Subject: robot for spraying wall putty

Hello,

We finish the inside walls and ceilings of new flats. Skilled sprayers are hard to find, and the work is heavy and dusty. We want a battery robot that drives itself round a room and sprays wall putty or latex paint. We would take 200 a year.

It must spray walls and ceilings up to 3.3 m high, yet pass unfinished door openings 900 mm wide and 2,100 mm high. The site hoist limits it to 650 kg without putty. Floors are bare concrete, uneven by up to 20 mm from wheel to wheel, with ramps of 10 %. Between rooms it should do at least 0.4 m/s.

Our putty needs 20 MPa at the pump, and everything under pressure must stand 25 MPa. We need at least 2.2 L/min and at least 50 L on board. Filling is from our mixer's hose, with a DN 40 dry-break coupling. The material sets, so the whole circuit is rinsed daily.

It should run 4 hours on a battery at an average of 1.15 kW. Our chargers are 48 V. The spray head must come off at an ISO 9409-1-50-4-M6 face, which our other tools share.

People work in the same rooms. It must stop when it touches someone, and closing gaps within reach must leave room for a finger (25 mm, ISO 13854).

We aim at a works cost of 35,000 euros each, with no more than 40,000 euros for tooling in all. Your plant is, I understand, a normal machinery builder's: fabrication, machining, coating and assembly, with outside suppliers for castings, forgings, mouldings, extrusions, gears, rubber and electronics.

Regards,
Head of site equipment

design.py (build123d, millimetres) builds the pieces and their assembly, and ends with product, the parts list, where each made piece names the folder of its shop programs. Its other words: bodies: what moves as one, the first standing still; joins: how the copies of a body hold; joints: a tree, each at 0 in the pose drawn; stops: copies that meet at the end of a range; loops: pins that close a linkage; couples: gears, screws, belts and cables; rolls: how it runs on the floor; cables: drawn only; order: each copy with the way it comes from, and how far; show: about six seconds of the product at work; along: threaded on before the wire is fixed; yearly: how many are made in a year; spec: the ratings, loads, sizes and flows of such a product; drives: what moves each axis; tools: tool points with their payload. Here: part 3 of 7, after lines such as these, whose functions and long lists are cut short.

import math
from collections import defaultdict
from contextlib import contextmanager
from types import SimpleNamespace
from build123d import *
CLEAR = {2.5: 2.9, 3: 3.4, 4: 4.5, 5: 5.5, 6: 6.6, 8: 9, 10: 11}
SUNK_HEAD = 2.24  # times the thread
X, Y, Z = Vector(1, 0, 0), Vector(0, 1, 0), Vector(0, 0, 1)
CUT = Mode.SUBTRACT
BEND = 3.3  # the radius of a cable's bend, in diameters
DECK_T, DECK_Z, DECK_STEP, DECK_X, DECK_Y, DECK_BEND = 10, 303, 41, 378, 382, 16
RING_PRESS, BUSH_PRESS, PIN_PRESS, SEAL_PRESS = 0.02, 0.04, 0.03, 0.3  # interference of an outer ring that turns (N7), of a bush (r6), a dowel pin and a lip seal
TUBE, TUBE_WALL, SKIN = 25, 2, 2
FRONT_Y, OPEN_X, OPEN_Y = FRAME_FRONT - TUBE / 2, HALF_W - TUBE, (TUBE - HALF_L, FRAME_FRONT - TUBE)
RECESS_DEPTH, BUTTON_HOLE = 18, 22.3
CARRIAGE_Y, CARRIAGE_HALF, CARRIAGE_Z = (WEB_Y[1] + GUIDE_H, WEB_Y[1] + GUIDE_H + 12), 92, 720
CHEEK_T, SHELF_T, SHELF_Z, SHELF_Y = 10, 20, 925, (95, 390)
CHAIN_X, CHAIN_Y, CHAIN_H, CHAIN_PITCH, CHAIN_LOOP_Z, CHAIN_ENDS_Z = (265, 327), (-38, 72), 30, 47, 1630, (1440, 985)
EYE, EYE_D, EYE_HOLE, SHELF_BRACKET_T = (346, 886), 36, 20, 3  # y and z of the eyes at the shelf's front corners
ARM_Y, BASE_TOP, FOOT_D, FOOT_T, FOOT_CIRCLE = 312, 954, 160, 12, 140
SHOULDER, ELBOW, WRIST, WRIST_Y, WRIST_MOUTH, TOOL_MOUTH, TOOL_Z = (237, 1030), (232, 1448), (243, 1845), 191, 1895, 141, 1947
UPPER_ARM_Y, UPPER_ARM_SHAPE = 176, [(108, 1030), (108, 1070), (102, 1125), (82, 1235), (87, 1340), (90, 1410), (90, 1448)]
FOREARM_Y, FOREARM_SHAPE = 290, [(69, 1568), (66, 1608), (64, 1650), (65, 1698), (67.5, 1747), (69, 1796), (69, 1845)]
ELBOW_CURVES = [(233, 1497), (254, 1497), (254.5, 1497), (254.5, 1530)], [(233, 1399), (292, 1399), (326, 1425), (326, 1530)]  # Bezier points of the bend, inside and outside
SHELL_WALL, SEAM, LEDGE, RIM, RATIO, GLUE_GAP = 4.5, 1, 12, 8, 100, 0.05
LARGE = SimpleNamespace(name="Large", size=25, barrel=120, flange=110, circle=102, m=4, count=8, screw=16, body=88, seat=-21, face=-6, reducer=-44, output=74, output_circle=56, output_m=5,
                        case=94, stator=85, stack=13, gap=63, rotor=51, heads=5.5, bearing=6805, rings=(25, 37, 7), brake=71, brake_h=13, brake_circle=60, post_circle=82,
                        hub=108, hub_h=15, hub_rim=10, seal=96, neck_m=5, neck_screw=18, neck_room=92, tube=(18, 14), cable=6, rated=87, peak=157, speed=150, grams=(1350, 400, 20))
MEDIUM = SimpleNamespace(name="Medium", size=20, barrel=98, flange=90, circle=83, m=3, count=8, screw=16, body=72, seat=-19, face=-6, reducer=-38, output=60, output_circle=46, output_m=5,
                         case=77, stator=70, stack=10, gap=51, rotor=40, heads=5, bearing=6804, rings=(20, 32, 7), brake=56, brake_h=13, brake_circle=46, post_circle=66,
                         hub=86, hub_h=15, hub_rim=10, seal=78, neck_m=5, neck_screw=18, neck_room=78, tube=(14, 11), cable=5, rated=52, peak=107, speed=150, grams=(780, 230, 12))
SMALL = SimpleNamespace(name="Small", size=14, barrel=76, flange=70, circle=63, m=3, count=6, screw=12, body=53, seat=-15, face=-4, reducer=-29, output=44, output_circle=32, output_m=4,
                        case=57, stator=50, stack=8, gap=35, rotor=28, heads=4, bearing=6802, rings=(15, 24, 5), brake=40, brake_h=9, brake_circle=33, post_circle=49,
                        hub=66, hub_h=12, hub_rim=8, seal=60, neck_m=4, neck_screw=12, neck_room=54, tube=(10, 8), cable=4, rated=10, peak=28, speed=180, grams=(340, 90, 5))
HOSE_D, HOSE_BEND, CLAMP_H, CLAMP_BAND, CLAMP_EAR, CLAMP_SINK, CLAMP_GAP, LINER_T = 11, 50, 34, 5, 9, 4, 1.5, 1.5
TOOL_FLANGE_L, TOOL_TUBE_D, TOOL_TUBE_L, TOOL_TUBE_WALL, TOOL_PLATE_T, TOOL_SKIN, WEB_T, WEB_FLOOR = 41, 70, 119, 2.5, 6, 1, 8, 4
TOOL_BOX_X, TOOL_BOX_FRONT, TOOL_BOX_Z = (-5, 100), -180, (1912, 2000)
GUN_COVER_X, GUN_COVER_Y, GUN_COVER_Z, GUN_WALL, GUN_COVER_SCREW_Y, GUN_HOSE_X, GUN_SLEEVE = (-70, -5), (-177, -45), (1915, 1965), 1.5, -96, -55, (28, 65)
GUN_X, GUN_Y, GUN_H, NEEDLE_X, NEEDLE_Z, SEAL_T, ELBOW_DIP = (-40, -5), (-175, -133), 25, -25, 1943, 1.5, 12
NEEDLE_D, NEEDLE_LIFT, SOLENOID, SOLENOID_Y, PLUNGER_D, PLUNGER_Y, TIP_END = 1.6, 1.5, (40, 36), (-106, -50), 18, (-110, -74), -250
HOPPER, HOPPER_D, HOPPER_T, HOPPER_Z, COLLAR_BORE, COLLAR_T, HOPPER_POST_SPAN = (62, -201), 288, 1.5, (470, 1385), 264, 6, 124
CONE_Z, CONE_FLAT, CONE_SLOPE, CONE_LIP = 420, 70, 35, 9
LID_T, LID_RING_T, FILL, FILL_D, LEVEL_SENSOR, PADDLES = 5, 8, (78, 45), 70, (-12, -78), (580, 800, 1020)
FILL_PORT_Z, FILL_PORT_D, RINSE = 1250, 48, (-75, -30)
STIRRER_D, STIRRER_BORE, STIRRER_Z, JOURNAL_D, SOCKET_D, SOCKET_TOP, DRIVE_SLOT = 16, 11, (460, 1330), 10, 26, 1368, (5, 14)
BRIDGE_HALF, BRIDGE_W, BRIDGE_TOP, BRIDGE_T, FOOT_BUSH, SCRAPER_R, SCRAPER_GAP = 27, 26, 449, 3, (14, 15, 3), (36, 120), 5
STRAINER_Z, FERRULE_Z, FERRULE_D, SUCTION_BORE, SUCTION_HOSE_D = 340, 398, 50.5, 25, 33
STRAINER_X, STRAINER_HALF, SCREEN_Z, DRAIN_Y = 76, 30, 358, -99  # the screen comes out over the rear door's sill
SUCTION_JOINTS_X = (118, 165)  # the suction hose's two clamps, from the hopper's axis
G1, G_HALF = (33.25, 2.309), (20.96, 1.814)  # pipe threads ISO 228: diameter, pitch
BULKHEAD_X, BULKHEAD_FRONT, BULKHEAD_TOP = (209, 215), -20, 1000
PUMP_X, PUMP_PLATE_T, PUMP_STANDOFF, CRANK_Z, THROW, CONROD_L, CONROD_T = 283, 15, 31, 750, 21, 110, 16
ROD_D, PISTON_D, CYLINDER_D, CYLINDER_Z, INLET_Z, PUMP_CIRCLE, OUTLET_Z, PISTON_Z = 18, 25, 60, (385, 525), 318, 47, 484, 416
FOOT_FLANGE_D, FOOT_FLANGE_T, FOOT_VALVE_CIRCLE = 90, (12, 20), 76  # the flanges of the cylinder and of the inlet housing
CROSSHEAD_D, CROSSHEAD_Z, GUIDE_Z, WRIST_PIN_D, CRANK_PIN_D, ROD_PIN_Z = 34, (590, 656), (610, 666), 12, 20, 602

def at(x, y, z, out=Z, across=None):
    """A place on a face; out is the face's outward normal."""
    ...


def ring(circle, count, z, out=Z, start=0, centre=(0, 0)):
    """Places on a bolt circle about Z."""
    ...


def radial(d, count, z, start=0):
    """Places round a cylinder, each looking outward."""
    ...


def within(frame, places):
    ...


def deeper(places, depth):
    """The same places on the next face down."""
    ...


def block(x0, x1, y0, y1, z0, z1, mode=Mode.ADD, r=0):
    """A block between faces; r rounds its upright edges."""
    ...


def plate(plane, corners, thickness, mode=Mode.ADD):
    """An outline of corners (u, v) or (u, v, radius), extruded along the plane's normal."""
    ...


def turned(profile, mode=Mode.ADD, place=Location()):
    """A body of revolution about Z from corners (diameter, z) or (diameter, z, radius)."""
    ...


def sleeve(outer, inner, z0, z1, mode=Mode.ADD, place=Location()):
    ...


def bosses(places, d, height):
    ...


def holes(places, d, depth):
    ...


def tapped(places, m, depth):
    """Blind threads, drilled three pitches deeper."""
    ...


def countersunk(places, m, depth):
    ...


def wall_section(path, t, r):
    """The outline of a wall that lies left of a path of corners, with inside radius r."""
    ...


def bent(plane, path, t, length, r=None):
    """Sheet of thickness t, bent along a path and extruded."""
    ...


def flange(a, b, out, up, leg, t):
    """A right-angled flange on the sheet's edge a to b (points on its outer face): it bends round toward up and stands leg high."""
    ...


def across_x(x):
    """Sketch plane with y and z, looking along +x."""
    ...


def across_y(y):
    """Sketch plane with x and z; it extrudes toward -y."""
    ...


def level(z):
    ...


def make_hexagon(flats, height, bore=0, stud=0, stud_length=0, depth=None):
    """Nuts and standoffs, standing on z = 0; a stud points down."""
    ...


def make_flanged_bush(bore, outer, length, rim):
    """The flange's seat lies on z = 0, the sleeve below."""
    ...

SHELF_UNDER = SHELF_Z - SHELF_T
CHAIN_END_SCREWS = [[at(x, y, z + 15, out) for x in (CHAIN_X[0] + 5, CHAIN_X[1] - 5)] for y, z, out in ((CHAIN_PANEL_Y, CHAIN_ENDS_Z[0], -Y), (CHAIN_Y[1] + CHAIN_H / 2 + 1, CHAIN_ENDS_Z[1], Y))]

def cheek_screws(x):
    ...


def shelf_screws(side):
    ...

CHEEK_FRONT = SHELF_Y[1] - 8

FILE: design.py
SHELF_BRACKET_SCREWS = [at(side * (CARRIAGE_HALF + CHEEK_T / 2), CHEEK_FRONT, SHELF_UNDER - 9, Y) for side in (-1, 1)]


def make_cheek(side):
    rear = CARRIAGE_Y[0] - 3
    outline = [(rear, CARRIAGE_Z), (100, CARRIAGE_Z, 8), (125, 820, 20), (125, 852, 15), (174, 880, 30), (CHEEK_FRONT, 882, 4), (CHEEK_FRONT, SHELF_UNDER), (rear, SHELF_UNDER)]
    with BuildPart() as cheek:
        plate(across_x(CARRIAGE_HALF if side > 0 else -CARRIAGE_HALF - CHEEK_T), outline, CHEEK_T)
        countersunk(cheek_screws(side * (CARRIAGE_HALF + CHEEK_T)), 6, CHEEK_T)
        tapped(deeper(shelf_screws(side), SHELF_T), 6, 12)
        holes([at(side * (CARRIAGE_HALF + CHEEK_T), *EYE, side * X)], EYE_HOLE, CHEEK_T)
        tapped([SHELF_BRACKET_SCREWS[side > 0]], 5, 8)
    return cheek.part


FOOT_PILOT, CHAIN_ARM_T, CHAIN_ARM_SCREWS = 60, 4, [at(x, y, SHELF_Z) for x, y in ((40, 108), (75, 124))]


def make_shelf():
    half = CARRIAGE_HALF + CHEEK_T + 4
    with BuildPart() as shelf:
        block(-half, half, *SHELF_Y, SHELF_UNDER, SHELF_Z, r=6)
        countersunk(shelf_screws(-1) + shelf_screws(1), 6, SHELF_T)
        holes([at(0, ARM_Y, SHELF_Z)], FOOT_PILOT, SHELF_T)
        holes(ring(FOOT_CIRCLE, 4, SHELF_Z, start=45, centre=(0, ARM_Y)), 8, SHELF_T)
        holes(CHAIN_ARM_SCREWS, 6, SHELF_T)
    return shelf.part


def make_shelf_bracket():
    """Closes the shelf's front, and carries a lashing eye at each corner."""
    t, low = SHELF_BRACKET_T, SHELF_UNDER - 23
    half, rear, front = CARRIAGE_HALF + CHEEK_T + 2 * t, EYE[0] - EYE_D / 2 - 6, CHEEK_FRONT + t
    eyes = [at(side * half, *EYE, side * X) for side in (-1, 1)]
    with BuildPart() as bracket:
        bent(level(low), [(half, rear), (half, front), (-half, front), (-half, rear)], t, SHELF_UNDER - low)
        bosses(deeper(eyes, t), EYE_D, t)
        holes(eyes, EYE_HOLE, t)
        holes(deeper(SHELF_BRACKET_SCREWS, -t), CLEAR[5], t)
    return bracket.part


def make_chain_arm():
    """Reaches from the shelf to the cable chain, with a pierced upright for the chain's front run."""
    t, back = CHAIN_ARM_T, CHAIN_Y[1] + CHAIN_H / 2 + 1
    left, right, front = CHAIN_X[0] - 4, CHAIN_X[1] + 4, 136
    heel = 32  # where its foot ends on the shelf
    with BuildPart() as arm:
        plate(level(SHELF_Z), [(heel, SHELF_Y[0] + 2, 5), (left - 15, SHELF_Y[0] + 2), (left, back + 2 * t), (right, back + 2 * t), (right, front), (heel, front, 5)], t)
        flange((left, back + 2 * t, SHELF_Z), (right, back + 2 * t, SHELF_Z), -Y, Z, 261, t)
        flange((CARRIAGE_HALF + CHEEK_T + 8, front, SHELF_Z + t), (right, front, SHELF_Z + t), Y, -Z, 32, t)
        holes([at(sum(CHAIN_X) / 2, back + t, z, Y) for z in (975, 1040, 1098, 1156)], 40, t)
        holes(deeper(CHAIN_END_SCREWS[1], -t), CLEAR[4], t)
        holes(deeper(CHAIN_ARM_SCREWS, -t), CLEAR[6], t)
    return arm.part


# ================================================================ Arm joints


def axis(name, size, frame, length, carrier, rider, span=175, capped=True):
    """A joint's frame lies in its housing's mouth; z points to the output and x to the housing's cable window."""
    return SimpleNamespace(name=name, size=size, frame=frame, length=length, housing=carrier, output=rider, span=span, capped=capped)


J1 = axis("base", LARGE, at(0, ARM_Y, BASE_TOP, -Z, -Y), 143, "base", "carriage", capped=False)
J2 = axis("shoulder", LARGE, at(0, *SHOULDER, Y, Z), 125, "shoulder", "base")
J3 = axis("elbow", MEDIUM, at(0, *ELBOW, Y, -Z), 111, "shoulder", "elbow", 160)
J4 = axis("wrist 1", SMALL, at(0, *WRIST, -Y, -Z), 96, "elbow", "wrist 1")
J5 = axis("wrist 2", SMALL, at(0, WRIST_Y, WRIST_MOUTH, Z, Y), 100, "wrist 1", "wrist 2", capped=False)
J6 = axis("wrist 3", SMALL, at(0, TOOL_MOUTH, TOOL_Z, -Y, -Z), 96, "wrist 2", "wrist 3")
for s in (LARGE, MEDIUM, SMALL):
    s.collar = s.face - 1 - s.m  # under the heads of the reducer's screws
    s.core = s.reducer - 1 - s.heads
    s.floor = s.core - s.stack - s.heads - 1
    s.back = s.floor - s.rings[2] - 2
    s.board = s.back - s.brake_h - 9
    s.pilot, s.lead = s.tube[0] + 10, (s.brake + s.stator - 3) / 4 + 0.5


def ledge_screws(s, z):
    return ring(s.circle, s.count, z, start=180 / s.count)


def output_screws(s, z):
    return ring(s.output_circle, s.count, z, start=180 / s.count)


def neck_screws(s, d):
    return radial(d, s.count, (SEAM + s.hub_h) / 2, 180 / s.count)


def brake_screws(s, z):
    return ring(s.brake_circle, 3, z, -Z, 90)


def board_posts(s, z):
    return ring(s.post_circle, 3, z, -Z, 30)


def cap_screws(s, z):
    return ring(s.barrel - RIM, 3, z, -Z, 60)


def make_reducer_housing(s):
    with BuildPart() as housing:
        turned([(s.output + 0.2, s.face - 1), (s.body, s.face - 1), (s.body, s.collar), (s.flange - 0.04, s.collar), (s.flange - 0.04, s.seat + 3), (s.body, s.seat + 3), (s.body, s.reducer),
                (s.gap + 0.2, s.reducer), (s.gap + 0.2, s.face - 13.2), (s.output + 0.2, s.face - 13.2)])
        holes(ledge_screws(s, s.collar), CLEAR[s.m], s.collar - s.seat - 3)
    return housing.part


def make_reducer_output(s):
    with BuildPart() as output:
        bore = s.tube[0] + GLUE_GAP
        turned([(bore, s.face + 2), (s.pilot - 0.04, s.face + 2), (s.pilot - 0.04, s.face), (s.output, s.face), (s.output, s.face - 13), (bore, s.face - 13)])
        holes(output_screws(s, s.face), s.output_m, 11)
    return output.part


def make_wave_generator(s):
    with BuildPart() as generator:
        sleeve(s.gap, s.rings[0], s.reducer, s.face - 13.4)
    return generator.part


def make_motor_case(s):
    inside, seat = s.stator + 0.05, s.rings[1]
    with BuildPart() as case:
        turned([(s.body + 1, s.seat + 3), (s.flange - 0.1, s.seat + 3), (s.flange - 0.1, s.seat), (s.case, s.seat), (s.case, s.back + 0.5), (s.case - 1, s.back), (seat + 1, s.back), (seat, s.back + 0.5),
                (seat, s.floor - 2), (seat - 2, s.floor - 2), (seat - 2, s.floor), (s.stator - 2, s.floor), (s.stator - 2, s.core - s.stack), (inside, s.core - s.stack), (inside, s.reducer - 0.5),
                (s.body + 0.05, s.reducer - 0.5), (s.body + 0.05, s.seat + 2.5)])
        holes(ledge_screws(s, s.seat + 3), CLEAR[s.m], 3)
        tapped(brake_screws(s, s.back) + board_posts(s, s.back), 3, 5)
        holes([at(0, s.lead, s.back, -Z)], 3.2, s.floor - s.back)
    return case.part


def make_stator(s):
    low, coil = s.core - s.stack, s.stator - 3
    with BuildPart() as stator:
        turned([(s.gap + 1, s.core + s.heads), (coil, s.core + s.heads, 1), (coil, s.core), (s.stator, s.core), (s.stator, low), (coil, low), (coil, low - s.heads, 1), (s.gap + 1, low - s.heads)])
    return stator.part


def rotor_seats(s):
    """The ground seats of the wave generator and of the bearing: diameter, from, to."""
    return (s.rings[0] * 1.002, s.reducer, s.reducer + 9.5), (s.rings[0] + 0.01, s.back, s.floor - 2)


def make_rotor_shaft(s):
    bore, low = s.tube[0] + 1, s.core - s.stack - 1
    (tight, _, _), (journal, _, _) = rotor_seats(s)
    hub, end = s.rings[0] - 1 - GLUE_GAP, s.board + 6
    with BuildPart() as shaft:
        turned([(bore, s.reducer + 10), (tight - 1, s.reducer + 10), (tight, s.reducer + 9.5), (tight, s.reducer), (s.rotor + 3, s.reducer), (s.rotor + 3, s.core + 1), (s.rotor - 0.04, s.core + 1),
                (s.rotor - 0.04, low + 0.5), (s.rotor - 1, low), (journal + 2.5, low), (journal + 2.5, s.floor - 2), (journal, s.floor - 2), (journal, s.back), (hub, s.back - 0.5), (hub, end + 0.3), (hub - 0.6, end), (bore, end)])
    return shaft.part


def make_cable_tube(s):
    with BuildPart() as tube:
        sleeve(*s.tube, s.board - 2.6, s.face + 2)
    return tube.part


def make_tube_bush(s):
    """In the drive's centre hole: it carries the tube's end at its encoder ring, and centres the read heads on it."""
    return make_flanged_bush(s.tube[0] + 0.08, s.tube[0] + 2 + BUSH_PRESS, 3, 1)


def make_brake(s):
    with BuildPart() as brake:
        sleeve(s.brake, s.rings[1] - 2, s.back - s.brake_h, s.back)
        holes(brake_screws(s, s.back - s.brake_h), CLEAR[3], s.brake_h)
    return brake.part


def tube_socket(s):
    return -2 * BEND * s.cable, 0, s.board - 4.5


def window_socket(s):
    return s.case / 2 - 6, 0, s.board - 4.5


def make_joint_drive(s):
    """The round board with its power stage and the head that reads the motor's ring. Both sockets lie on the cap's side; the link's lead leaves through a notch."""
    x, link, back = tube_socket(s)[0], window_socket(s)[0], s.board - 1.6
    with BuildPart() as drive:
        sleeve(s.case, s.tube[0] + 2, back, s.board)
        block(max(x - 4, 0.5 - s.case / 2), x + 4, -5, 5, tube_socket(s)[2], back)
        block(link - 6, link, -6, 6, back - 6, back)
        block(link, s.case, -s.cable / 2 - 2, s.cable / 2 + 2, back, s.board, CUT)
        block(3.5 - s.brake_circle / 2, 7.5 - s.brake_circle / 2, -2, 2, s.board, s.board + 5)
        with Locations(*ring(s.case - 20, 3, back, start=-45), *ring(s.case - 20, 3, back, start=-15)):
            Box(5, 5, 2, align=(Align.CENTER, Align.CENTER, Align.MAX))
        holes(board_posts(s, back), CLEAR[3], 1.6)
    return drive.part


def make_output_hub(s):
    pilot, room = s.hub - 0.05, s.hub - 2 * s.hub_rim
    with BuildPart() as hub:
        turned([(s.pilot + 1, s.face), (s.seal - 1, s.face), (s.seal, s.face + 0.5), (s.seal, SEAM), (pilot, SEAM), (pilot, s.hub_h - 0.5), (pilot - 1, s.hub_h), (room, s.hub_h), (room, s.face + 5), (s.pilot, s.face + 5), (s.pilot, s.face + 0.5)])
        holes(output_screws(s, s.face + 5), CLEAR[s.output_m], 5)
        holes(neck_screws(s, s.hub), s.neck_m, s.hub_rim + 1)
    return hub.part


def make_joint_cap(s):
    """On the housing's end at z = 0."""
    disc = s.barrel - 2 * RIM
    with BuildPart() as cap:
        turned([(0, -4), (disc - 6, -4), (disc - 6, 2), (disc - 0.8, 2), (disc - 0.2, 1.7), (disc - 0.2, 0), (s.barrel, 0), (s.barrel, -2.5), (s.barrel - 1, -3), (disc - 1, -3), (disc - 1, -6, 2), (0, -6)])
        countersunk(cap_screws(s, -3), 3, 3)
    return cap.part


# ================================================================ Arm links


def barrel(j, grow=0):
    d = j.size.barrel + grow
    turned([(0, 0), (d, 0), (d, -j.length), (0, -j.length)] if j.capped else [(0, 0), (d, 0), (d, d / 30 - j.length, d / 7), (0, -j.length)], place=j.frame)


def barrel_room(j, stock):
    """Seat, ledge and the room for a joint; stock is what the casting leaves to be machined."""
    s, end = j.size, -j.length
    seat, ledge, room, rim = s.flange - 2 * stock, s.case + 0.6 - 2 * stock, s.barrel - 2 * SHELL_WALL, s.barrel - 2 * RIM - 2 * stock
    mouth = [(0, 0), (seat, 0), (seat, s.seat + stock + 0.3), (ledge, s.seat + stock)] if stock else [(0, 0), (seat + 1, 0), (seat, -0.5), (seat, s.seat), (ledge, s.seat)]
    back = [(room, end + 14), (rim, end + 10 - stock), (rim, end), (0, end)] if j.capped else [(room, end + SHELL_WALL + room / 30, s.barrel / 7 - 3), (0, end + SHELL_WALL)]
    turned([*mouth, (ledge, s.seat - LEDGE + stock / 2), (room, s.seat - LEDGE - 4), *back], place=j.frame)


def neck(j, d, reach):
    turned([(0, SEAM), (d, SEAM), (d, reach), (0, reach)], place=j.frame)


def neck_room(j, reach, stock):
    """The socket for a joint's hub."""
    s, bore = j.size, j.size.hub - 2 * stock
    mouth = [(bore, SEAM), (bore, s.hub_h - stock - 0.3), (s.neck_room, s.hub_h - stock)] if stock else [(bore + 1, SEAM), (bore, SEAM + 0.5), (bore, s.hub_h), (s.neck_room, s.hub_h)]
    turned([(0, SEAM), *mouth, (s.neck_room, reach), (0, reach)] if reach else [(0, SEAM), *mouth[:-1], (0, mouth[-1][1])], place=j.frame)


def neck_holes(j, d):
    places = within(j.frame, neck_screws(j.size, d - 1))
    head = SUNK_HEAD * j.size.neck_m
    countersunk(places, j.size.neck_m, (d - j.size.hub) / 2 + 0.5)
    with Locations(*places):
        Cone(head / 2, head / 2 + 1.5, 1.5, align=(Align.CENTER, Align.CENTER, Align.MIN), mode=CUT)

def barrel_holes(j):
    tapped(within(j.frame, ledge_screws(j.size, j.size.seat)), j.size.m, 8)
    if j.capped:
        tapped(within(j.frame, cap_screws(j.size, -j.length)), 3, 9)


def upper_arm_tube(wall=0):
    y = UPPER_ARM_Y
    points = [(y + d / 2 - wall, z) for d, z in UPPER_ARM_SHAPE]
    with BuildSketch(across_x(0)) as half:
        with BuildLine():
            Spline(*points, tangents=[(0, 1), (0, 1)])
            Polyline(points[-1], (y, points[-1][1]), (y, points[0][1]), points[0])
        make_face()
    revolve(half.sketch, Axis((0, y, 0), Z))


def forearm_horn(wall=0):
    """From the elbow's neck round the bend and up to the wrist, through round sections; the neck's wall is thicker."""
    on_curve = lambda points, t: sum((Vector(0, *p) * math.comb(3, k) * t ** k * (1 - t) ** (3 - k) for k, p in enumerate(points)), Vector())
    rungs = [[on_curve(points, k / 7) for points in ELBOW_CURVES] for k in range(8)] + [[Vector(0, FOREARM_Y + side * d / 2, z) for side in (-1, 1)] for d, z in FOREARM_SHAPE]
    walls = [2.4 * wall, 2.3 * wall, 1.6 * wall, 1.1 * wall] + [wall] * len(rungs)
    sections = [((b - a).length / 2 - t, Plane((a + b) / 2, x_dir=X, z_dir=X.cross(b - a))) for (a, b), t in zip(rungs, walls)]
    loft([Face(Wire([Edge.make_circle(r, plane, a, a + 120) for a in (30, 150, 270)])) for r, plane in sections])


def blend(part, near, r):
    """Rounds the curve in which two round bodies meet."""
    seams = [e for e in part.edges() if e.geom_type == GeomType.BSPLINE and e.length > 20 and near(e)]
    fillet(seams, r)


def tube_room(tube, joints, window):
    """The inside of a link's tube; it stops at each barrel's wall, but for a cable window."""
    with BuildPart() as room:
        tube(SHELL_WALL)
        for j in joints:
            turned([(0, 0), (j.size.barrel, 0), (j.size.barrel, -j.length), (0, -j.length)], CUT, j.frame)
        for j, (d, z) in zip(joints, window):
            bosses([j.frame * at(0, 0, z, X)], d, j.size.barrel / 2 + 3)
    return room.part


def round_the_barrel(j):
    centre, along = j.frame.position, Vector(way(j.frame))
    radius = lambda p: (p - centre).cross(along).length
    return lambda e: max(radius(e @ t) for t in (0, 0.3, 0.5, 0.7, 1)) < j.size.barrel / 2 + 1.5


NECK_BLEND = 8
NECKS = {"Shoulder housing": (J2, 118, ARM_Y - SHOULDER[0]), "Forearm": (J3, MEDIUM.barrel, 0), "First wrist housing": (J4, 74, WRIST[0] - WRIST_Y), "Second wrist housing": (J5, 74, TOOL_Z - WRIST_MOUTH)}
BARRELS = {"Shoulder housing": [J1], "Upper arm": [J2, J3], "Forearm": [J4], "First wrist housing": [J5], "Second wrist housing": [J6]}


def link_outside(name):
    with BuildPart() as outside:
        for j in BARRELS[name]:
            barrel(j, 2 * (j is J1))
        if name == "Upper arm":
            upper_arm_tube()
        if name == "Forearm":
            forearm_horn()
        if name in ("Upper arm", "Forearm"):
            for j in BARRELS[name]:
                blend(outside, round_the_barrel(j), 5)
        if name in NECKS and name != "Forearm":
            neck(*NECKS[name])
            blend(outside, lambda seam: True, NECK_BLEND)
    return outside.part


def link_room(name, stock=0):
    with BuildPart() as room:
        if name == "Upper arm":
            add(tube_room(upper_arm_tube, (J2, J3), ((62, -73), (52, -66))))
        if name == "Forearm":
            add(tube_room(forearm_horn, (J4,), ((42, -55),)))
        for j in BARRELS[name]:
            barrel_room(j, stock)
        if name in NECKS:
            neck_room(NECKS[name][0], NECKS[name][2], stock)
    return room.part


def make_link(name):
    with BuildPart() as link:
        add(link_outside(name))
        add(link_room(name), mode=CUT)
        for j in BARRELS[name]:
            barrel_holes(j)
        if name in NECKS:
            neck_holes(*NECKS[name][:2])
    return link.part


FOOT_FACE = BASE_TOP - SHELF_Z
FOOT_SCREWS, BASE_SOCKET = ring(FOOT_CIRCLE, 4, FOOT_FACE - FOOT_T, -Z, 45), at(0, 0, FOOT_FACE + 3)


def make_arm_foot():
    """In the first joint's frame, so z points down."""
    s, top = LARGE, FOOT_FACE - FOOT_T
    with BuildPart() as foot:
        turned([(s.hub + 1, SEAM), (s.barrel + 2, SEAM), (s.barrel + 2, top - 1), (s.barrel + 4, top), (FOOT_D - 3, top), (FOOT_D, top + 1.5), (FOOT_D, FOOT_FACE), (FOOT_PILOT - 0.1, FOOT_FACE), (FOOT_PILOT - 0.1, FOOT_FACE + 2.5), (FOOT_PILOT - 1, FOOT_FACE + 3),
                (0, FOOT_FACE + 3), (0, s.hub_h + 4), (s.neck_room, s.hub_h + 4), (s.neck_room, s.hub_h), (s.hub, s.hub_h), (s.hub, SEAM + 0.5)])
        holes([BASE_SOCKET], 16, FOOT_FACE)
        holes(FOOT_SCREWS, CLEAR[8], FOOT_T)
        neck_holes(SimpleNamespace(frame=Location(), size=s), s.barrel + 2)
    return foot.part


def clamp_screws(d, z):
    """A pair of screws on either side of the tube."""
    return [at(side * (d / 2 + LINER_T + 12.5), CLAMP_GAP / 2 + CLAMP_EAR, z, Y) for side in (-1, 1)]


def hose_seat(d):
    return d / 2 + LINER_T + 25


def make_clamp_half(d):
    """Two of these, one turned over, close round a link and its hose."""
    r, low = d / 2 + LINER_T, CLAMP_GAP / 2
    with BuildPart() as half:
        with BuildSketch(level(-CLAMP_H / 2)) as plan:
            Circle(r + CLAMP_BAND)
            with Locations((8.5, 0)):
                RectangleRounded(2 * r + 53, 2 * (low + CLAMP_EAR), 2)
            fillet([v for v in plan.vertices() if abs(math.hypot(v.X, v.Y) - r - CLAMP_BAND) < 0.01], 4.5)
            Circle(r, mode=CUT)
            with Locations((hose_seat(d), 0)):
                Circle(HOSE_D / 2 + 0.25, mode=CUT)
            with Locations((0, low - 100)):
                Rectangle(300, 200, mode=CUT)
        extrude(plan.sketch, CLAMP_H)
        holes(clamp_screws(d, 9), 8, CLAMP_SINK)
        holes(clamp_screws(d, 9), CLEAR[4], CLAMP_EAR)
        holes(clamp_screws(d, -9), 4, CLAMP_EAR)
    return half.part


# ================================================================ Spray tool

TOOL_PLATE_Y = TOOL_MOUTH - TOOL_FLANGE_L - TOOL_TUBE_L
TOOL_INSIDE, TOOL_LOW, TOOL_HIGH = TOOL_PLATE_Y - TOOL_PLATE_T, TOOL_BOX_Z[0] + TOOL_SKIN, TOOL_BOX_Z[1] - TOOL_SKIN
WEB_X, POCKET_X = (TOOL_BOX_X[0], TOOL_BOX_X[0] + WEB_T), TOOL_BOX_X[0] + WEB_FLOOR
NEEDLE = at(NEEDLE_X, GUN_Y[0] - SEAL_T, NEEDLE_Z, -Y)  # z points along the spray
TOOL_LEAD, SOLENOID_LEAD = (27, 1954), at(POCKET_X, sum(SOLENOID_Y) / 2, NEEDLE_Z, X)
TOOL_PLUGS, VALVE_DRIVER = [at(x, TOOL_PLATE_Y, z, Y) for x, z in ((45, 1953), (88, 1933))], at(72, TOOL_INSIDE, 1970, -Y)
COVER_POST, COVER_POST_L = at(POCKET_X, -130, 1951, X), TOOL_BOX_X[1] - TOOL_SKIN - POCKET_X


def tool_screws(z):
    return ring(50, 4, z, start=45)


def make_tool_flange():
    """Its face is ISO 9409-1-50-4-M6."""
    s, face = SMALL, TOOL_FLANGE_L
    with BuildPart() as piece:
        turned([(s.hub + 1, SEAM), (74, SEAM), (74, face - 1), (72, face), (32.5, face), (31.5, face - 0.5), (31.5, face - 6), (20, face - 6), (20, s.hub_h + 8), (40, s.hub_h + 8), (40, s.hub_h), (s.hub, s.hub_h), (s.hub, SEAM + 0.5)])
        tapped(tool_screws(face), 6, 17)
        holes([at(25, 0, face)], 6, 10)
        neck_holes(SimpleNamespace(frame=Location(), size=s), 74)
    return piece.part


def make_tool_tube():
    face, end, bore = TOOL_FLANGE_L, TOOL_FLANGE_L + TOOL_TUBE_L, TOOL_TUBE_D - 2 * TOOL_TUBE_WALL
    with BuildPart() as tube:
        turned([(20, face - 4), (30.5, face - 4), (31.46, face - 3.5), (31.46, face), (TOOL_TUBE_D - 1, face), (TOOL_TUBE_D, face + 0.5), (TOOL_TUBE_D, end), (bore, end), (bore, face + 6), (20, face + 6)])
        holes(tool_screws(face + 6), CLEAR[6], 6)
        holes([at(25, 0, face + 6)], 6.1, 6)
    return tube.part


WEB_SCREWS = [at(sum(WEB_X) / 2, TOOL_PLATE_Y, TOOL_Z + z, Y) for z in (-22, 22)]
GUN_SCREWS = [at(POCKET_X, y, NEEDLE_Z, X) for y in (-155, -139)]
SOLENOID_SCREWS = [SOLENOID_LEAD * Pos(u, v, 0) for u in (-20, 20) for v in (-12, 12)]


def tool_cover_screws(z, out):
    return [at(sum(WEB_X) / 2, y, z, out) for y in (-165, -70)], [at(80, TOOL_PLATE_Y - TOOL_PLATE_T / 2, z, out)]


def make_tool_plate():
    right = TOOL_BOX_X[1] - TOOL_SKIN
    with BuildPart() as piece:
        plate(across_y(TOOL_PLATE_Y), [(-37, TOOL_Z - 37, 22), (WEB_X[0] - 1, TOOL_Z - 37), (WEB_X[0] - 1, TOOL_LOW), (right, TOOL_LOW, 2), (right, TOOL_HIGH, 2), (WEB_X[0], TOOL_HIGH), (WEB_X[0], TOOL_Z + 37), (-37, TOOL_Z + 37, 22)], TOOL_PLATE_T)
        holes(within(J6.frame, tool_screws(TOOL_MOUTH - TOOL_INSIDE)), CLEAR[6], TOOL_PLATE_T)
        holes(WEB_SCREWS, CLEAR[4], TOOL_PLATE_T)
        holes([at(TOOL_LEAD[0], TOOL_PLATE_Y, TOOL_LEAD[1], Y)], 6, TOOL_PLATE_T)
        holes(TOOL_PLUGS, 12, TOOL_PLATE_T)
        holes(within(VALVE_DRIVER, ears(DEVICES["Valve driver"][0])), 4, TOOL_PLATE_T)
        tapped(tool_cover_screws(TOOL_HIGH, Z)[1] + tool_cover_screws(TOOL_LOW, -Z)[1], 3, 8)
    return piece.part


def make_blanking_plug():
    t = TOOL_PLATE_T
    with BuildPart() as plug:
        turned([(0, 3), (18, 3, 1.5), (18, 0), (12, 0), (12, -t), (13, -t), (11, -t - 2), (0, -t - 2)])
    return plug.part


def make_tool_web():
    front, rim = TOOL_BOX_FRONT + TOOL_SKIN, 11
    pocket = [(front + 5, TOOL_LOW + rim), (TOOL_INSIDE - 16, TOOL_LOW + rim), (TOOL_INSIDE - 16, TOOL_HIGH - rim), (front + 5, TOOL_HIGH - rim)]  # to spare the wrist
    with BuildPart() as web:
        plate(across_x(WEB_X[0]), [(front, TOOL_LOW, 2), (TOOL_INSIDE, TOOL_LOW), (TOOL_INSIDE, TOOL_HIGH), (front, TOOL_HIGH)], WEB_T)
        plate(across_x(POCKET_X), [(y, z, 6) for y, z in pocket], WEB_T - WEB_FLOOR, CUT)
        tapped(deeper(WEB_SCREWS, TOOL_PLATE_T), 4, 12)
        for places, d in ((GUN_SCREWS, CLEAR[5]), (SOLENOID_SCREWS, CLEAR[4]), ([SOLENOID_LEAD], 8), ([COVER_POST], 3)):
            holes(places, d, WEB_FLOOR)
        tapped(tool_cover_screws(TOOL_HIGH, Z)[0] + tool_cover_screws(TOOL_LOW, -Z)[0], 3, 8)
    return web.part


def make_tool_cover():
    with BuildPart() as cover:
        bent(across_y(TOOL_PLATE_Y), [(TOOL_BOX_X[1], TOOL_LOW + 0.5), (TOOL_BOX_X[1], TOOL_BOX_Z[1]), (TOOL_BOX_X[0], TOOL_BOX_Z[1])], TOOL_SKIN, TOOL_PLATE_Y - TOOL_BOX_FRONT)
        holes(sum(tool_cover_screws(TOOL_BOX_Z[1], Z), deeper([COVER_POST], -COVER_POST_L - TOOL_SKIN)), CLEAR[3], TOOL_SKIN)
    return cover.part


def make_tool_floor():
    with BuildPart() as floor:
        bent(across_x(TOOL_BOX_X[0]), [(TOOL_BOX_FRONT, TOOL_HIGH - 1), (TOOL_BOX_FRONT, TOOL_BOX_Z[0]), (TOOL_PLATE_Y, TOOL_BOX_Z[0])], TOOL_SKIN, TOOL_BOX_X[1] - TOOL_BOX_X[0] - TOOL_SKIN - 0.5)
        holes(sum(tool_cover_screws(TOOL_BOX_Z[0], -Z), []), CLEAR[3], TOOL_SKIN)
    return floor.part


GUN_SEAT, GUN_INLET, GUN_GLAND = at(NEEDLE_X, GUN_Y[0], NEEDLE_Z, -Y), at(GUN_X[0], sum(GUN_Y) / 2, NEEDLE_Z, -X), at(NEEDLE_X, GUN_Y[1], NEEDLE_Z, Y)
GUN_PASSAGES = [(GUN_SEAT, [(16, 11), (14.5, 14.5), (8, 26)]), (GUN_GLAND, [(10, 9), (8.5, 12.5), (4, 17)]), (GUN_INLET, [(10, 9), (8.5, 15)])]  # steps of diameter and depth
GUN_ELBOW, ELBOW_NOSE = GUN_INLET * Pos(0, 0, SEAL_T) * Rot(0, 0, ELBOW_DIP), at(38, 0, GUN_X[0] - SEAL_T - GUN_HOSE_X, X)  # the hose dips under the cover's screw
GUN_COVER_SCREW = at(GUN_COVER_X[0], GUN_COVER_SCREW_Y, NEEDLE_Z, -X)


def make_gun_body():
    with BuildPart() as body:
        block(*GUN_X, *GUN_Y, NEEDLE_Z - GUN_H / 2, NEEDLE_Z + GUN_H / 2)
        for place, steps in GUN_PASSAGES:
            for d, depth in steps:
                holes([place], d, depth)
        tapped(deeper(GUN_SCREWS, WEB_FLOOR), 5, 10)
    return body.part


def make_gun_cover():
    """A shell over valve and solenoid, open toward the web, with a sleeve that guides the hose."""
    (left, right), (front, rear), (low, high), t = GUN_COVER_X, GUN_COVER_Y, GUN_COVER_Z, GUN_WALL
    mouth, slot = at(GUN_HOSE_X, rear, NEEDLE_Z, Y), 14.5
    with BuildPart() as cover:
        plate(across_y(rear), [(left, low, 2 * t), (right, low), (right, high), (left, high, 2 * t)], rear - front)
        plate(across_y(rear - t), [(left + t, low + t, t), (right, low + t), (right, high - t), (left + t, high - t, t)], rear - front - 2 * t, CUT)
        plate(across_y(front + t), [(NEEDLE_X - slot, NEEDLE_Z - slot, 14), (right, NEEDLE_Z - slot), (right, NEEDLE_Z + slot), (NEEDLE_X - slot, NEEDLE_Z + slot, 14)], t, CUT)
        bosses([mouth], *GUN_SLEEVE)
        holes(deeper([mouth], -GUN_SLEEVE[1]), GUN_SLEEVE[0] - 2 * t, GUN_SLEEVE[1] + t)
        bosses([GUN_COVER_SCREW * Rot(180, 0, 0)], 9, right - SOLENOID[0] - left)
        holes([GUN_COVER_SCREW], CLEAR[4], right - SOLENOID[0] - left)
    return cover.part


def make_adapter(m, stud, flats, height, nose, nose_length, bore):
    """A screwed fitting whose hexagon seats on z = 0."""
    with BuildPart() as fitting:
        add(make_hexagon(flats, height, stud=m, stud_length=stud))
        if nose:
            bosses([at(0, 0, height)], nose, nose_length)
        if bore:
            holes([at(0, 0, height + nose_length)], bore, stud + height + nose_length)
    return fitting.part


def make_gun_elbow():
    reach, _, rise = ELBOW_NOSE.position
    with BuildPart() as elbow:
        add(make_hexagon(17, 6, stud=10, stud_length=8))
        bosses([at(0, 0, 6)], 16, 2 * (rise - 6))
        bosses([at(0, 0, rise, X)], 13, reach)
        holes([ELBOW_NOSE], 5, reach)
        holes([at(0, 0, -8, -Z)], 5.5, 8 + rise + 3)
    return elbow.part


SEAT_HEX, SEAT_NOSE, NEEDLE_THREAD, NEEDLE_TAIL = 7, 14, 13, NEEDLE.position.Y - PLUNGER_Y[0] - 7


def make_valve_seat():
    with BuildPart() as seat:
        add(make_adapter(16, 10, 24, SEAT_HEX, 22.2, SEAT_NOSE, 2))
        turned([(0, -10), (8, -10), (8, -4), (4, -4), (2, -3), (0, -3)], CUT)
    return seat.part


def make_needle():
    with BuildPart() as needle:
        turned([(0, -2.2), (0.4, -2.2), (3, -3.5), (3, -7), (NEEDLE_D, -8), (NEEDLE_D, NEEDLE_TAIL + NEEDLE_THREAD), (3, NEEDLE_TAIL + NEEDLE_THREAD), (3, NEEDLE_TAIL), (0, NEEDLE_TAIL)])
    return needle.part


def make_tip_guard():
    start, end = SEAT_HEX + 2, NEEDLE.position.Y - TIP_END
    nose = SEAT_HEX + SEAT_NOSE
    with BuildPart() as guard:
        for side in (-1, 1):
            plate(across_x(-11), [(side * 8, nose + 14), (side * 13, nose + 10), (side * 32, end - 4), (side * 28, end), (side * 8, nose + 24)], 22)
        turned([(0, start), (30, start), (30, nose + 3), (26, nose + 5), (26, nose + 22), (0, nose + 22)])
        bosses([at(0, 0, nose + 12, X)], 9, 22)  # the reversible tip's handle
        block(22, 27, -4, 4, nose + 2, nose + 26)
        holes([at(0, 0, start, -Z)], 22.2, nose - start)
        holes([at(0, 0, nose + 30)], 2, 30)
        holes([at(0, 0, nose + 30)], 12, 13)
    return guard.part


PLUNGER, SOLENOID_SIDE = at(NEEDLE_X, PLUNGER_Y[0], NEEDLE_Z, -Y), at(WEB_X[0] - SOLENOID[0], GUN_COVER_SCREW_Y, NEEDLE_Z, -X)


def make_solenoid():
    """In line with the needle; its spring lies behind the plunger."""
    with BuildPart() as coil:
        block(WEB_X[0] - SOLENOID[0], WEB_X[0], *SOLENOID_Y, NEEDLE_Z - SOLENOID[1] / 2, NEEDLE_Z + SOLENOID[1] / 2, r=2)
        holes([PLUNGER], PLUNGER_D + 0.1, PLUNGER_Y[1] - PLUNGER_Y[0] + NEEDLE_LIFT)
        holes(deeper(SOLENOID_SCREWS, WEB_FLOOR) + [SOLENOID_SIDE], 4, 8)
    return coil.part


def make_solenoid_plunger():
    with BuildPart() as plunger:
        bosses([PLUNGER * Rot(180, 0, 0)], PLUNGER_D, PLUNGER_Y[1] - PLUNGER_Y[0])
        holes([PLUNGER], 3, 10)
    return plunger.part


# ================================================================ Hopper, drawn about its own axis

HOPPER_AXIS = Pos(*HOPPER, 0)
HOPPER_CORNERS = [(i * HOPPER_POST_SPAN, k * HOPPER_POST_SPAN) for i in (-1, 1) for k in (-1, 1)]
HOPPER_POSTS = [(HOPPER[0] + x, HOPPER[1] + y) for x, y in HOPPER_CORNERS]
STRAINER_FEET = [(HOPPER[0] + STRAINER_X + x, HOPPER[1] + 37) for x in (-23, 23)]
LID_TOP = HOPPER_Z[1] + LID_T
LID_SCREWS, STIRRER_SCREWS = ring(HOPPER_D - 22, 4, LID_TOP, start=45), ring(84, 4, LID_TOP + 6, start=45)
RETURN_PORT, FILL_PORT = at(HOPPER_D / 2, 0, 1330, X), at(HOPPER_D / 2, 0, FILL_PORT_Z, X)


def make_hopper_wall():
    with BuildPart() as wall:
        sleeve(HOPPER_D, HOPPER_D - 2 * HOPPER_T, *HOPPER_Z)
        holes([RETURN_PORT], 12, 3)
        holes([FILL_PORT], FILL_PORT_D, 6)
    return wall.part


def cone_floor(r):
    """The height of the cone's inside at a radius."""
    return CONE_Z + HOPPER_T + (r - CONE_FLAT / 2) * math.tan(math.radians(CONE_SLOPE))


CONE_R, CONE_BORE = 6, HOPPER_D - 4 * HOPPER_T - 0.2  # the cone's lip lies against the wall, and its seam is ground smooth
CONE_INSIDE = [(35, CONE_Z + HOPPER_T), (CONE_FLAT, CONE_Z + HOPPER_T), (CONE_BORE, cone_floor(CONE_BORE / 2)), (CONE_BORE, cone_floor(CONE_BORE / 2) + CONE_LIP)]


def make_hopper_cone():
    with BuildPart() as cone:
        turned([(2 * c[0], *c[1:]) for c in wall_section([(d / 2, z) for d, z in CONE_INSIDE[::-1]], HOPPER_T, CONE_R)])
    return cone.part


def make_hopper_collar():
    with BuildPart() as collar:
        block(-HOPPER_D / 2, HOPPER_D / 2, -HOPPER_D / 2, HOPPER_D / 2, HOPPER_Z[0] - COLLAR_T, HOPPER_Z[0], r=15)
        holes([at(0, 0, HOPPER_Z[0])], COLLAR_BORE, COLLAR_T)
        holes([at(x, y, HOPPER_Z[0]) for x, y in HOPPER_CORNERS], CLEAR[8], COLLAR_T)
    return collar.part


def make_hopper_post():
    top = HOPPER_Z[0] - COLLAR_T
    with BuildPart() as post:
        bosses([at(0, 0, DECK_Z)], 20, top - DECK_Z)
        tapped([at(0, 0, top)], 8, 16)
        tapped([at(0, 0, DECK_Z, -Z)], 10, 16)
    return post.part


def make_lid_ring():
    with BuildPart() as piece:
        sleeve(HOPPER_D - 2 * HOPPER_T - 0.2, HOPPER_D - 40, HOPPER_Z[1] - LID_RING_T, HOPPER_Z[1])
        holes(deeper(LID_SCREWS, LID_T), 8, LID_RING_T)
    return piece.part


def make_hopper_lid():
    with BuildPart() as lid:
        sleeve(HOPPER_D, 18, HOPPER_Z[1], LID_TOP)
        holes(LID_SCREWS, CLEAR[8], LID_T)
        holes(deeper(STIRRER_SCREWS, 6), 5, LID_T)
        holes([at(*FILL, LID_TOP)], FILL_D, LID_T)
        holes([at(*LEVEL_SENSOR, LID_TOP), at(*RINSE, LID_TOP)], BUTTON_HOLE, LID_T)
    return lid.part


def make_fill_cap():
    """Shuts the hole for sampling and additives."""
    with BuildPart() as cap:
        turned([(0, 0), (FILL_D - 6, 0), (FILL_D - 6, -10), (FILL_D - 2, -10), (FILL_D + 0.8, -LID_T), (FILL_D + 0.8, 0), (FILL_D + 10, 0), (FILL_D + 10, 4, 2), (0, 4)])
        holes([at(0, 0, 4)], 2, 4)  # vent
    return cap.part


def make_fill_coupling():
    """Takes the mixer's transfer hose, behind the right door; drawn with its dust cap on."""
    d = FILL_PORT_D - 0.2
    with BuildPart() as coupling:
        turned([(38, -6), (d, -6), (d, 20), (60, 24), (60, 60), (66, 60), (66, 80, 3), (0, 80), (0, 62), (38, 62)])
    return coupling.part


def make_rinse_nozzle():
    """A spinning head under the lid, and a water hose's nipple above it."""
    with BuildPart() as nozzle:
        turned([(0, -60), (20, -60, 6), (20, -36, 2), (14, -34), (14, -16), (22, -16), (22, 0), (32, 0), (32, 6), (16, 6), (16, 24, 1), (9, 24), (9, -50), (0, -50)])
        holes(radial(20, 2, -46), 2, 8)
    return nozzle.part


def make_level_sensor():
    """Its blind zone ends above the return port, so it reads the hopper up to full."""
    with BuildPart() as sensor:
        turned([(0, -16), (22, -16), (22, 0), (44, 0), (44, 10), (0, 10)])
        block(-27, 27, -27, 27, 10, 66, r=12)
        turned([(0, 66), (58, 66), (58, 71, 2), (0, 71)])
    return sensor.part


def make_stirrer_motor():
    with BuildPart() as motor:
        turned([(0, LID_TOP), (96, LID_TOP), (96, LID_TOP + 6), (72, LID_TOP + 6), (72, LID_TOP + 48), (66, LID_TOP + 50), (66, LID_TOP + 107, 5), (0, LID_TOP + 107)])
        holes(STIRRER_SCREWS, CLEAR[5], 6)
        holes([at(0, 0, LID_TOP, -Z)], 12.1, 30)
        holes([at(0, 0, LID_TOP + 20, -Z)], 20.1, 10)
    return motor.part


STIRRER_PIN = at(SOCKET_D / 2, 0, HOPPER_Z[1] - 25, X)


def make_stirrer_motor_shaft():
    with BuildPart() as shaft:
        bosses([at(0, 0, LID_TOP + 29.9, -Z)], 11.95, 72)
        bosses([at(0, 0, LID_TOP + 29.9, -Z)], 20, 9.8)  # between the gearbox's bearings
        holes([STIRRER_PIN], 4, SOCKET_D)
    return shaft.part


def make_stirrer_shaft():
    with BuildPart() as shaft:
        sleeve(STIRRER_D, STIRRER_BORE, *STIRRER_Z)
    return shaft.part


def make_stirrer_socket(slotted=True):
    """Shuts the tube's top. The motor's cross pin drops into its slot, so that the lid lifts off without the stirrer."""
    seat, spigot, (slot, depth), floor = STIRRER_Z[1], STIRRER_BORE - 0.2, DRIVE_SLOT, SOCKET_TOP - 25
    with BuildPart() as socket:
        turned([(0, seat - 10), (spigot - 1, seat - 10), (spigot, seat - 9.5), (spigot, seat), (STIRRER_D, seat), (SOCKET_D, seat + 5), (SOCKET_D, SOCKET_TOP - 1), (SOCKET_D - 2, SOCKET_TOP),
                (14.2, SOCKET_TOP), (12.2, SOCKET_TOP - 1), (12.2, floor), (0, floor)])
        if slotted:
            block(-SOCKET_D, SOCKET_D, -slot / 2, slot / 2, SOCKET_TOP - depth, SOCKET_TOP, CUT)
    return socket.part


def make_stirrer_foot():
    """Shuts the tube's wet end, and stands in the foot bush."""
    seat, spigot, d, shoulder = STIRRER_Z[0], STIRRER_BORE - 0.2, JOURNAL_D - 0.15, BRIDGE_TOP + FOOT_BUSH[2]
    with BuildPart() as foot:
        turned([(0, shoulder - 20), (d - 4, shoulder - 20), (d, shoulder - 16), (d, shoulder), (STIRRER_D, shoulder), (STIRRER_D, seat), (spigot, seat), (spigot, seat + 9.5), (spigot - 1, seat + 10), (0, seat + 10)])
    return foot.part


def make_bearing_bridge():
    """Stands over the hopper's outlet, and carries the stirrer's foot bush."""
    floor = CONE_Z + HOPPER_T
    with BuildPart() as bridge:
        bent(across_y(BRIDGE_W / 2), [(BRIDGE_HALF, floor), (BRIDGE_HALF, BRIDGE_TOP), (-BRIDGE_HALF, BRIDGE_TOP), (-BRIDGE_HALF, floor)], BRIDGE_T, BRIDGE_W)
        holes([at(0, 0, BRIDGE_TOP)], FOOT_BUSH[0], BRIDGE_T)
    return bridge.part


def make_scraper():
    """Sweeps the cone, and arches over the bearing bridge."""
    (inner, outer), arch = SCRAPER_R, STIRRER_Z[0] + 4
    tip = cone_floor(outer) + SCRAPER_GAP
    half = [(inner, arch, 5), (inner, cone_floor(inner) + SCRAPER_GAP, 2), (outer, tip, 3), (outer, tip + 25, 5), (inner, arch + 36, 10)]
    with BuildPart() as scraper:
        plate(across_y(-STIRRER_D / 2), half + [(-x, z, r) for x, z, r in half[::-1]], 3)
    return scraper.part


def make_paddle():
    with BuildPart() as paddle:
        plate(across_y(-STIRRER_D / 2), [(-115, -20, 8), (115, -20, 8), (115, 60, 8), (90, 60, 8), (90, 20, 8), (-90, 20, 8), (-90, 60, 8), (-115, 60, 8)], 3)
    return paddle.part


def make_ferrule():
    with BuildPart() as ferrule:
        turned([(35, FERRULE_Z), (FERRULE_D, FERRULE_Z), (FERRULE_D, FERRULE_Z + 3), (38, FERRULE_Z + 5), (38, CONE_Z), (35, CONE_Z)])
    return ferrule.part


def clamp_flange(face, bore):
    """ISO 2852, 50.5 across; it lies behind its face."""
    turned([(bore, -6), (38, -6), (38, -5), (FERRULE_D, -3), (FERRULE_D, 0), (bore, 0)], place=face)


def make_ferrule_clamp():
    """About the middle of the gasket."""
    with BuildPart() as half:
        turned([(44, -8), (62, -8), (62, 8), (44, 8), (44, 4.55), (FERRULE_D, 3.5), (FERRULE_D, -3.5), (44, -4.55)])
        block(30, 44, -6, 6, -5, 5)
        block(-50, 50, -50, 0.5, -8, 8, CUT)
    return half.part


def make_suction_hose():
    """A moulded connector with a clamp flange at each end."""
    length = SUCTION_JOINTS_X[1] - SUCTION_JOINTS_X[0] - 1
    with BuildPart() as hose:
        sleeve(SUCTION_HOSE_D, SUCTION_BORE, 0, length)
        for end in (at(0, 0, 0, -Z), at(0, 0, length)):
            clamp_flange(end, SUCTION_BORE)
    return hose.part


SUCTION, BALL_VALVE_STEM = at(0, 0, STRAINER_Z, X), at(0, 0, STRAINER_Z, -Y)
STRAINER_INLET, DRAIN = SUCTION * Pos(0, 0, STRAINER_X - STRAINER_HALF) * Rot(180, 0, 0), at(STRAINER_X + 36, DRAIN_Y, STRAINER_Z, X)
DRAIN_STEM = at(0, 0, 73, Y)
STRAINER_JOINT, PUMP_JOINT = (HOPPER_AXIS * SUCTION * Pos(0, 0, x) for x in SUCTION_JOINTS_X)


def make_hopper_valve():
    """An angle ball valve under the hopper; its outlet is screwed into the strainer."""
    seat, face = FERRULE_Z - 1, STRAINER_X - STRAINER_HALF
    with BuildPart() as body:
        block(-30, 30, -30, 30, STRAINER_Z - 30, STRAINER_Z + 30, r=5)
        turned([(0, STRAINER_Z), (38, STRAINER_Z), (38, seat - 5), (FERRULE_D, seat - 3), (FERRULE_D, seat), (0, seat)])
        turned([(0, 0), (42, 0), (42, face), (G1[0], face), (G1[0], face + 12), (0, face + 12)], place=SUCTION)
        turned([(0, seat), (35, seat), (SUCTION_BORE, seat - 20), (SUCTION_BORE, STRAINER_Z), (0, STRAINER_Z)], CUT)
        holes([SUCTION * Pos(0, 0, face + 12)], SUCTION_BORE, face + 12)
        holes([BALL_VALVE_STEM * Pos(0, 0, 30)], 12.1, 30)
        with Locations((0, 0, STRAINER_Z)):
            Sphere(22.1, mode=CUT)
    return body.part


def make_hopper_valve_lever():
    """Ball, stem and lever, drawn open."""
    with BuildPart() as lever:
        with Locations((0, 0, STRAINER_Z)):
            Sphere(22)
        holes([at(0, 0, STRAINER_Z + 22), SUCTION * Pos(0, 0, 22)], SUCTION_BORE - 1, 22)
        with Locations((0, 0, STRAINER_Z)):
            Sphere(SUCTION_BORE / 2, mode=CUT)
        bosses([BALL_VALVE_STEM * Pos(0, 0, 15)], 12, 23)
        plate(across_y(-38), [(x, STRAINER_Z + z, 8) for x, z in ((-75, -9), (10, -9), (10, 9), (-75, 9))], 4)
    return lever.part


def make_drain_valve():
    """Along its own axis, from the strainer's boss through the bulkhead to a hose tail."""
    with BuildPart() as body:
        turned([(15, -11), (G_HALF[0], -11), (G_HALF[0], 48), (32, 48), (32, 98), (19, 98), (19, 126), (15, 126)])
        bosses([DRAIN_STEM * Pos(0, 0, 13)], 14, 9)
        holes([DRAIN_STEM * Pos(0, 0, 22)], 8.1, 22)
        with Locations(DRAIN_STEM.position):
            Sphere(12.1, mode=CUT)
    return body.part


def make_drain_valve_handle():
    """Ball, stem and wing handle, drawn shut."""
    z = DRAIN_STEM.position.Z
    with BuildPart() as handle:
        with Locations(DRAIN_STEM.position):
            Sphere(12)
        bosses([DRAIN_STEM], 8, 23)
        holes([at(12, 0, z, X)], 15, 24)
        block(-25, 25, 23, 33, z - 4, z + 4, r=3)
    return handle.part


def make_return_tail():
    with BuildPart() as tail:
        turned([(7, -6), (11.9, -6), (11.9, 0), (17, 0), (17, 4), (14, 5), (14, 24), (7, 24)])
    return tail.part


def make_strainer():
    """The first filter: its ports lie in line, and its bowl points to the rear door, with a drain boss at its bottom."""
    left, right, bowl = STRAINER_X - STRAINER_HALF, STRAINER_X + STRAINER_HALF, at(STRAINER_X, 0, SCREEN_Z, -Y)
    end = SUCTION_JOINTS_X[0] - 0.5
    with BuildPart() as strainer:
        block(left, right, -28, 28, DECK_Z + 12, SCREEN_Z + 32, r=4)
        block(left, right, -20, 44, DECK_Z, DECK_Z + 5, r=4)
        block(left + 14, right - 14, -16, 16, DECK_Z, DECK_Z + 12)
        turned([(0, 0), (55, 0), (55, 124), (58, 124), (58, 134), (24, 134), (24, 142), (0, 142)], place=bowl)
        bosses([SUCTION * Pos(0, 0, right)], SUCTION_HOSE_D, end - right)
        clamp_flange(SUCTION * Pos(0, 0, end), SUCTION_BORE)
        bosses([DRAIN * Rot(180, 0, 0)], 30, 36)
        holes([bowl * Pos(0, 0, 124)], 49, 144)
        holes([STRAINER_INLET], G1[0], 15)
        holes([STRAINER_INLET], SUCTION_BORE, end - left)
        holes([DRAIN], G_HALF[0], 14)
        holes([DRAIN], 15, 33)
        holes([at(x - HOPPER[0], y - HOPPER[1], DECK_Z + 5) for x, y in STRAINER_FEET], CLEAR[6], 5)
    return strainer.part


# ================================================================ Pump, drawn about its rod

PUMP = Pos(PUMP_X, HOPPER[1], 0)
PUMP_BACK = PUMP_STANDOFF + PUMP_PLATE_T
CRANK = at(0, 0, CRANK_Z, -Y)  # z points away from the gear motor
WRIST_Z = CRANK_Z - math.sqrt(CONROD_L ** 2 - THROW ** 2)
CRANK_PIN, WRIST_PIN = CRANK * Pos(THROW, 0, 0), at(0, 0, WRIST_Z, -Y)
CRANK_FACE = -CONROD_T / 2 - 2
SHELF_SCREWS = [at(x, PUMP_BACK, CYLINDER_Z[1] + 12.5, Y) for x in (-33, 33)]
GUIDE_SCREWS = [at(x, PUMP_BACK, z, Y) for x in (-23, 23) for z in (GUIDE_Z[0] + 12, GUIDE_Z[1] - 12)]
PUMP_PLATE_X, SHELF_DOWEL_D, SHELF_DOWEL = 52, 12, at(0, PUMP_STANDOFF, CYLINDER_Z[1] + 12.5, Y)  # the dowel takes the rod's reversing 6.4 kN
CRANK_GUARD_SCREWS = [at(PUMP_PLATE_X + SKIN, PUMP_STANDOFF + PUMP_PLATE_T / 2, z, X) for z in (590, 770)]
PUMP_MOTOR_SCREWS = within(CRANK, ring(115, 4, -PUMP_STANDOFF, start=45))
UPRIGHT_FILTER, BOX_FILTER = at(BULKHEAD_X[1], -298, 640, X), at(BULKHEAD_X[1], -298, 880, X)
FILTER_SCREWS = [at(x, 0, 6) for x in (-38, 38)]


def pump_screws(z):
    return ring(PUMP_CIRCLE, 4, z, start=45)


def foot_valve_screws(z):
    return ring(FOOT_VALVE_CIRCLE, 4, z, start=45)


def make_pump_bulkhead():
    t = BULKHEAD_X[1] - BULKHEAD_X[0]
    with BuildPart() as wall:
        plate(across_x(BULKHEAD_X[0]), [(OPEN_Y[0], DECK_Z), (BULKHEAD_FRONT, DECK_Z), (BULKHEAD_FRONT, BULKHEAD_TOP, 10), (OPEN_Y[0], BULKHEAD_TOP, 10)], t)
        holes([at(BULKHEAD_X[1], HOPPER[1], STRAINER_Z, X)], FERRULE_D + 5.5, t)
        holes([at(BULKHEAD_X[1], HOPPER[1] + DRAIN_Y, STRAINER_Z, X)], 24, t)
        holes(within(UPRIGHT_FILTER, deeper(FILTER_SCREWS, 6)) + within(BOX_FILTER, deeper(FILTER_SCREWS, 6)), 6, t)
        holes(within(JUNCTION, ears(DEVICES["Junction box"][0])), 4, t)
    return wall.part


def make_pump_plate():
    left = BULKHEAD_X[1] - PUMP_X
    with BuildPart() as piece:
        plate(across_y(PUMP_BACK), [(left, CYLINDER_Z[1] - 25), (PUMP_PLATE_X, CYLINDER_Z[1] - 25, 10), (PUMP_PLATE_X, CRANK_Z + 58, 10), (left, CRANK_Z + 58)], PUMP_PLATE_T)
        holes([CRANK * at(0, 0, -PUMP_STANDOFF)], 80.3, PUMP_PLATE_T)
        holes(SHELF_SCREWS, CLEAR[10], PUMP_PLATE_T)
        holes(deeper([SHELF_DOWEL], -PUMP_PLATE_T), SHELF_DOWEL_D, PUMP_PLATE_T)
        tapped(deeper(CRANK_GUARD_SCREWS, SKIN), 4, 8)
        holes(GUIDE_SCREWS + PUMP_MOTOR_SCREWS, CLEAR[8], PUMP_PLATE_T)
    return piece.part

def make_pump_shelf():
    top = CYLINDER_Z[1] + 25
    with BuildPart() as shelf:
        block(-44, 44, -33, PUMP_STANDOFF, CYLINDER_Z[1], top)
        holes([at(0, 0, top)], ROD_D + 2, 25)
        holes(pump_screws(top), CLEAR[8], 25)
        tapped(deeper(SHELF_SCREWS, PUMP_PLATE_T), 10, 23)
        holes([SHELF_DOWEL], SHELF_DOWEL_D - PIN_PRESS, 17)
    return shelf.part


def make_crosshead_guide():
    with BuildPart() as guide:
        block(-32, 32, -26, PUMP_STANDOFF, *GUIDE_Z)
        holes([at(0, 0, GUIDE_Z[1])], CROSSHEAD_D + 6, GUIDE_Z[1] - GUIDE_Z[0])
        tapped(deeper(GUIDE_SCREWS, PUMP_PLATE_T), 8, 17)
    return guide.part


INLET_FACE, OUTLET_FACE = (36, 6), (22, 2.5)  # diameter and depth of the spot faces, each flat right round
PUMP_OUTLET, PUMP_INLET = at(0, OUTLET_FACE[1] - CYLINDER_D / 2, OUTLET_Z, -Y), at(INLET_FACE[1] - CYLINDER_D / 2, 0, STRAINER_Z, -X)
PACKING_D, PACKING_H, PISTON_PACKING_H, GLAND_H, LIP = 28, 16, 11, 8, 0.7
SPRING_H, SPRING_BITE = 3, 0.3
THROAT_Z = CYLINDER_Z[1] - GLAND_H - PACKING_H - SPRING_H


def make_pump_cylinder(bore=PISTON_D):
    """Its bore is ground and hard-chromed."""
    low, top = CYLINDER_Z
    rim = low + FOOT_FLANGE_T[0]
    with BuildPart() as cylinder:
        turned([(bore + 2, low), (FOOT_FLANGE_D - 2, low), (FOOT_FLANGE_D, low + 1), (FOOT_FLANGE_D, rim - 0.5), (FOOT_FLANGE_D - 1, rim), (CYLINDER_D, rim, 1), (CYLINDER_D, top - 1), (CYLINDER_D - 2, top),
                (PACKING_D + 1, top), (PACKING_D, top - 0.5), (PACKING_D, THROAT_Z), (ROD_D + 1, THROAT_Z), (ROD_D + 1, THROAT_Z - 6), (bore, THROAT_Z - 6), (bore, low + 1)])
        tapped(pump_screws(top), 8, 23)
        holes(foot_valve_screws(rim), CLEAR[8], FOOT_FLANGE_T[0])
        holes(deeper([PUMP_OUTLET], -OUTLET_FACE[1]), *OUTLET_FACE)
        holes([PUMP_OUTLET], 12, 10)
        holes([PUMP_OUTLET], 10.2, 20)
    return cylinder.part


INLET_SEAT_Z, INLET_BORE, INLET_SEAT_D, INLET_BALL, PISTON_BALL, CAGE_D = 360, 18, 26, 22, 8, 34
CAGE_ROOF = CYLINDER_Z[0] - 2
INLET_PASSAGE = [(24, 12), (22.5, 16.5), (INLET_BORE, CYLINDER_D / 2 - INLET_FACE[1])]  # steps of diameter and depth


def make_inlet_housing():
    """The foot valve; with its four screws drawn from above it slides out sideways."""
    top, groove = CYLINDER_Z[0], CAGE_D + 7
    rim, floor = top - FOOT_FLANGE_T[1], STRAINER_Z - 12
    with BuildPart() as housing:
        turned([(0, INLET_Z), (CYLINDER_D - 2, INLET_Z), (CYLINDER_D, INLET_Z + 1), (CYLINDER_D, rim, 1), (FOOT_FLANGE_D - 2, rim), (FOOT_FLANGE_D, rim + 1), (FOOT_FLANGE_D, top - 1), (FOOT_FLANGE_D - 2, top),
                (groove, top), (groove, top - 2), (CAGE_D, top - 2), (CAGE_D, INLET_SEAT_Z), (INLET_SEAT_D, INLET_SEAT_Z), (INLET_SEAT_D, INLET_SEAT_Z - 4), (INLET_BORE, INLET_SEAT_Z - 4), (INLET_BORE, floor), (0, floor)])
        holes(foot_valve_screws(top), 8, FOOT_FLANGE_T[1])
        holes(deeper([PUMP_INLET], -INLET_FACE[1]), *INLET_FACE)
        for d, depth in INLET_PASSAGE:
            holes([PUMP_INLET], d, depth)
    return housing.part
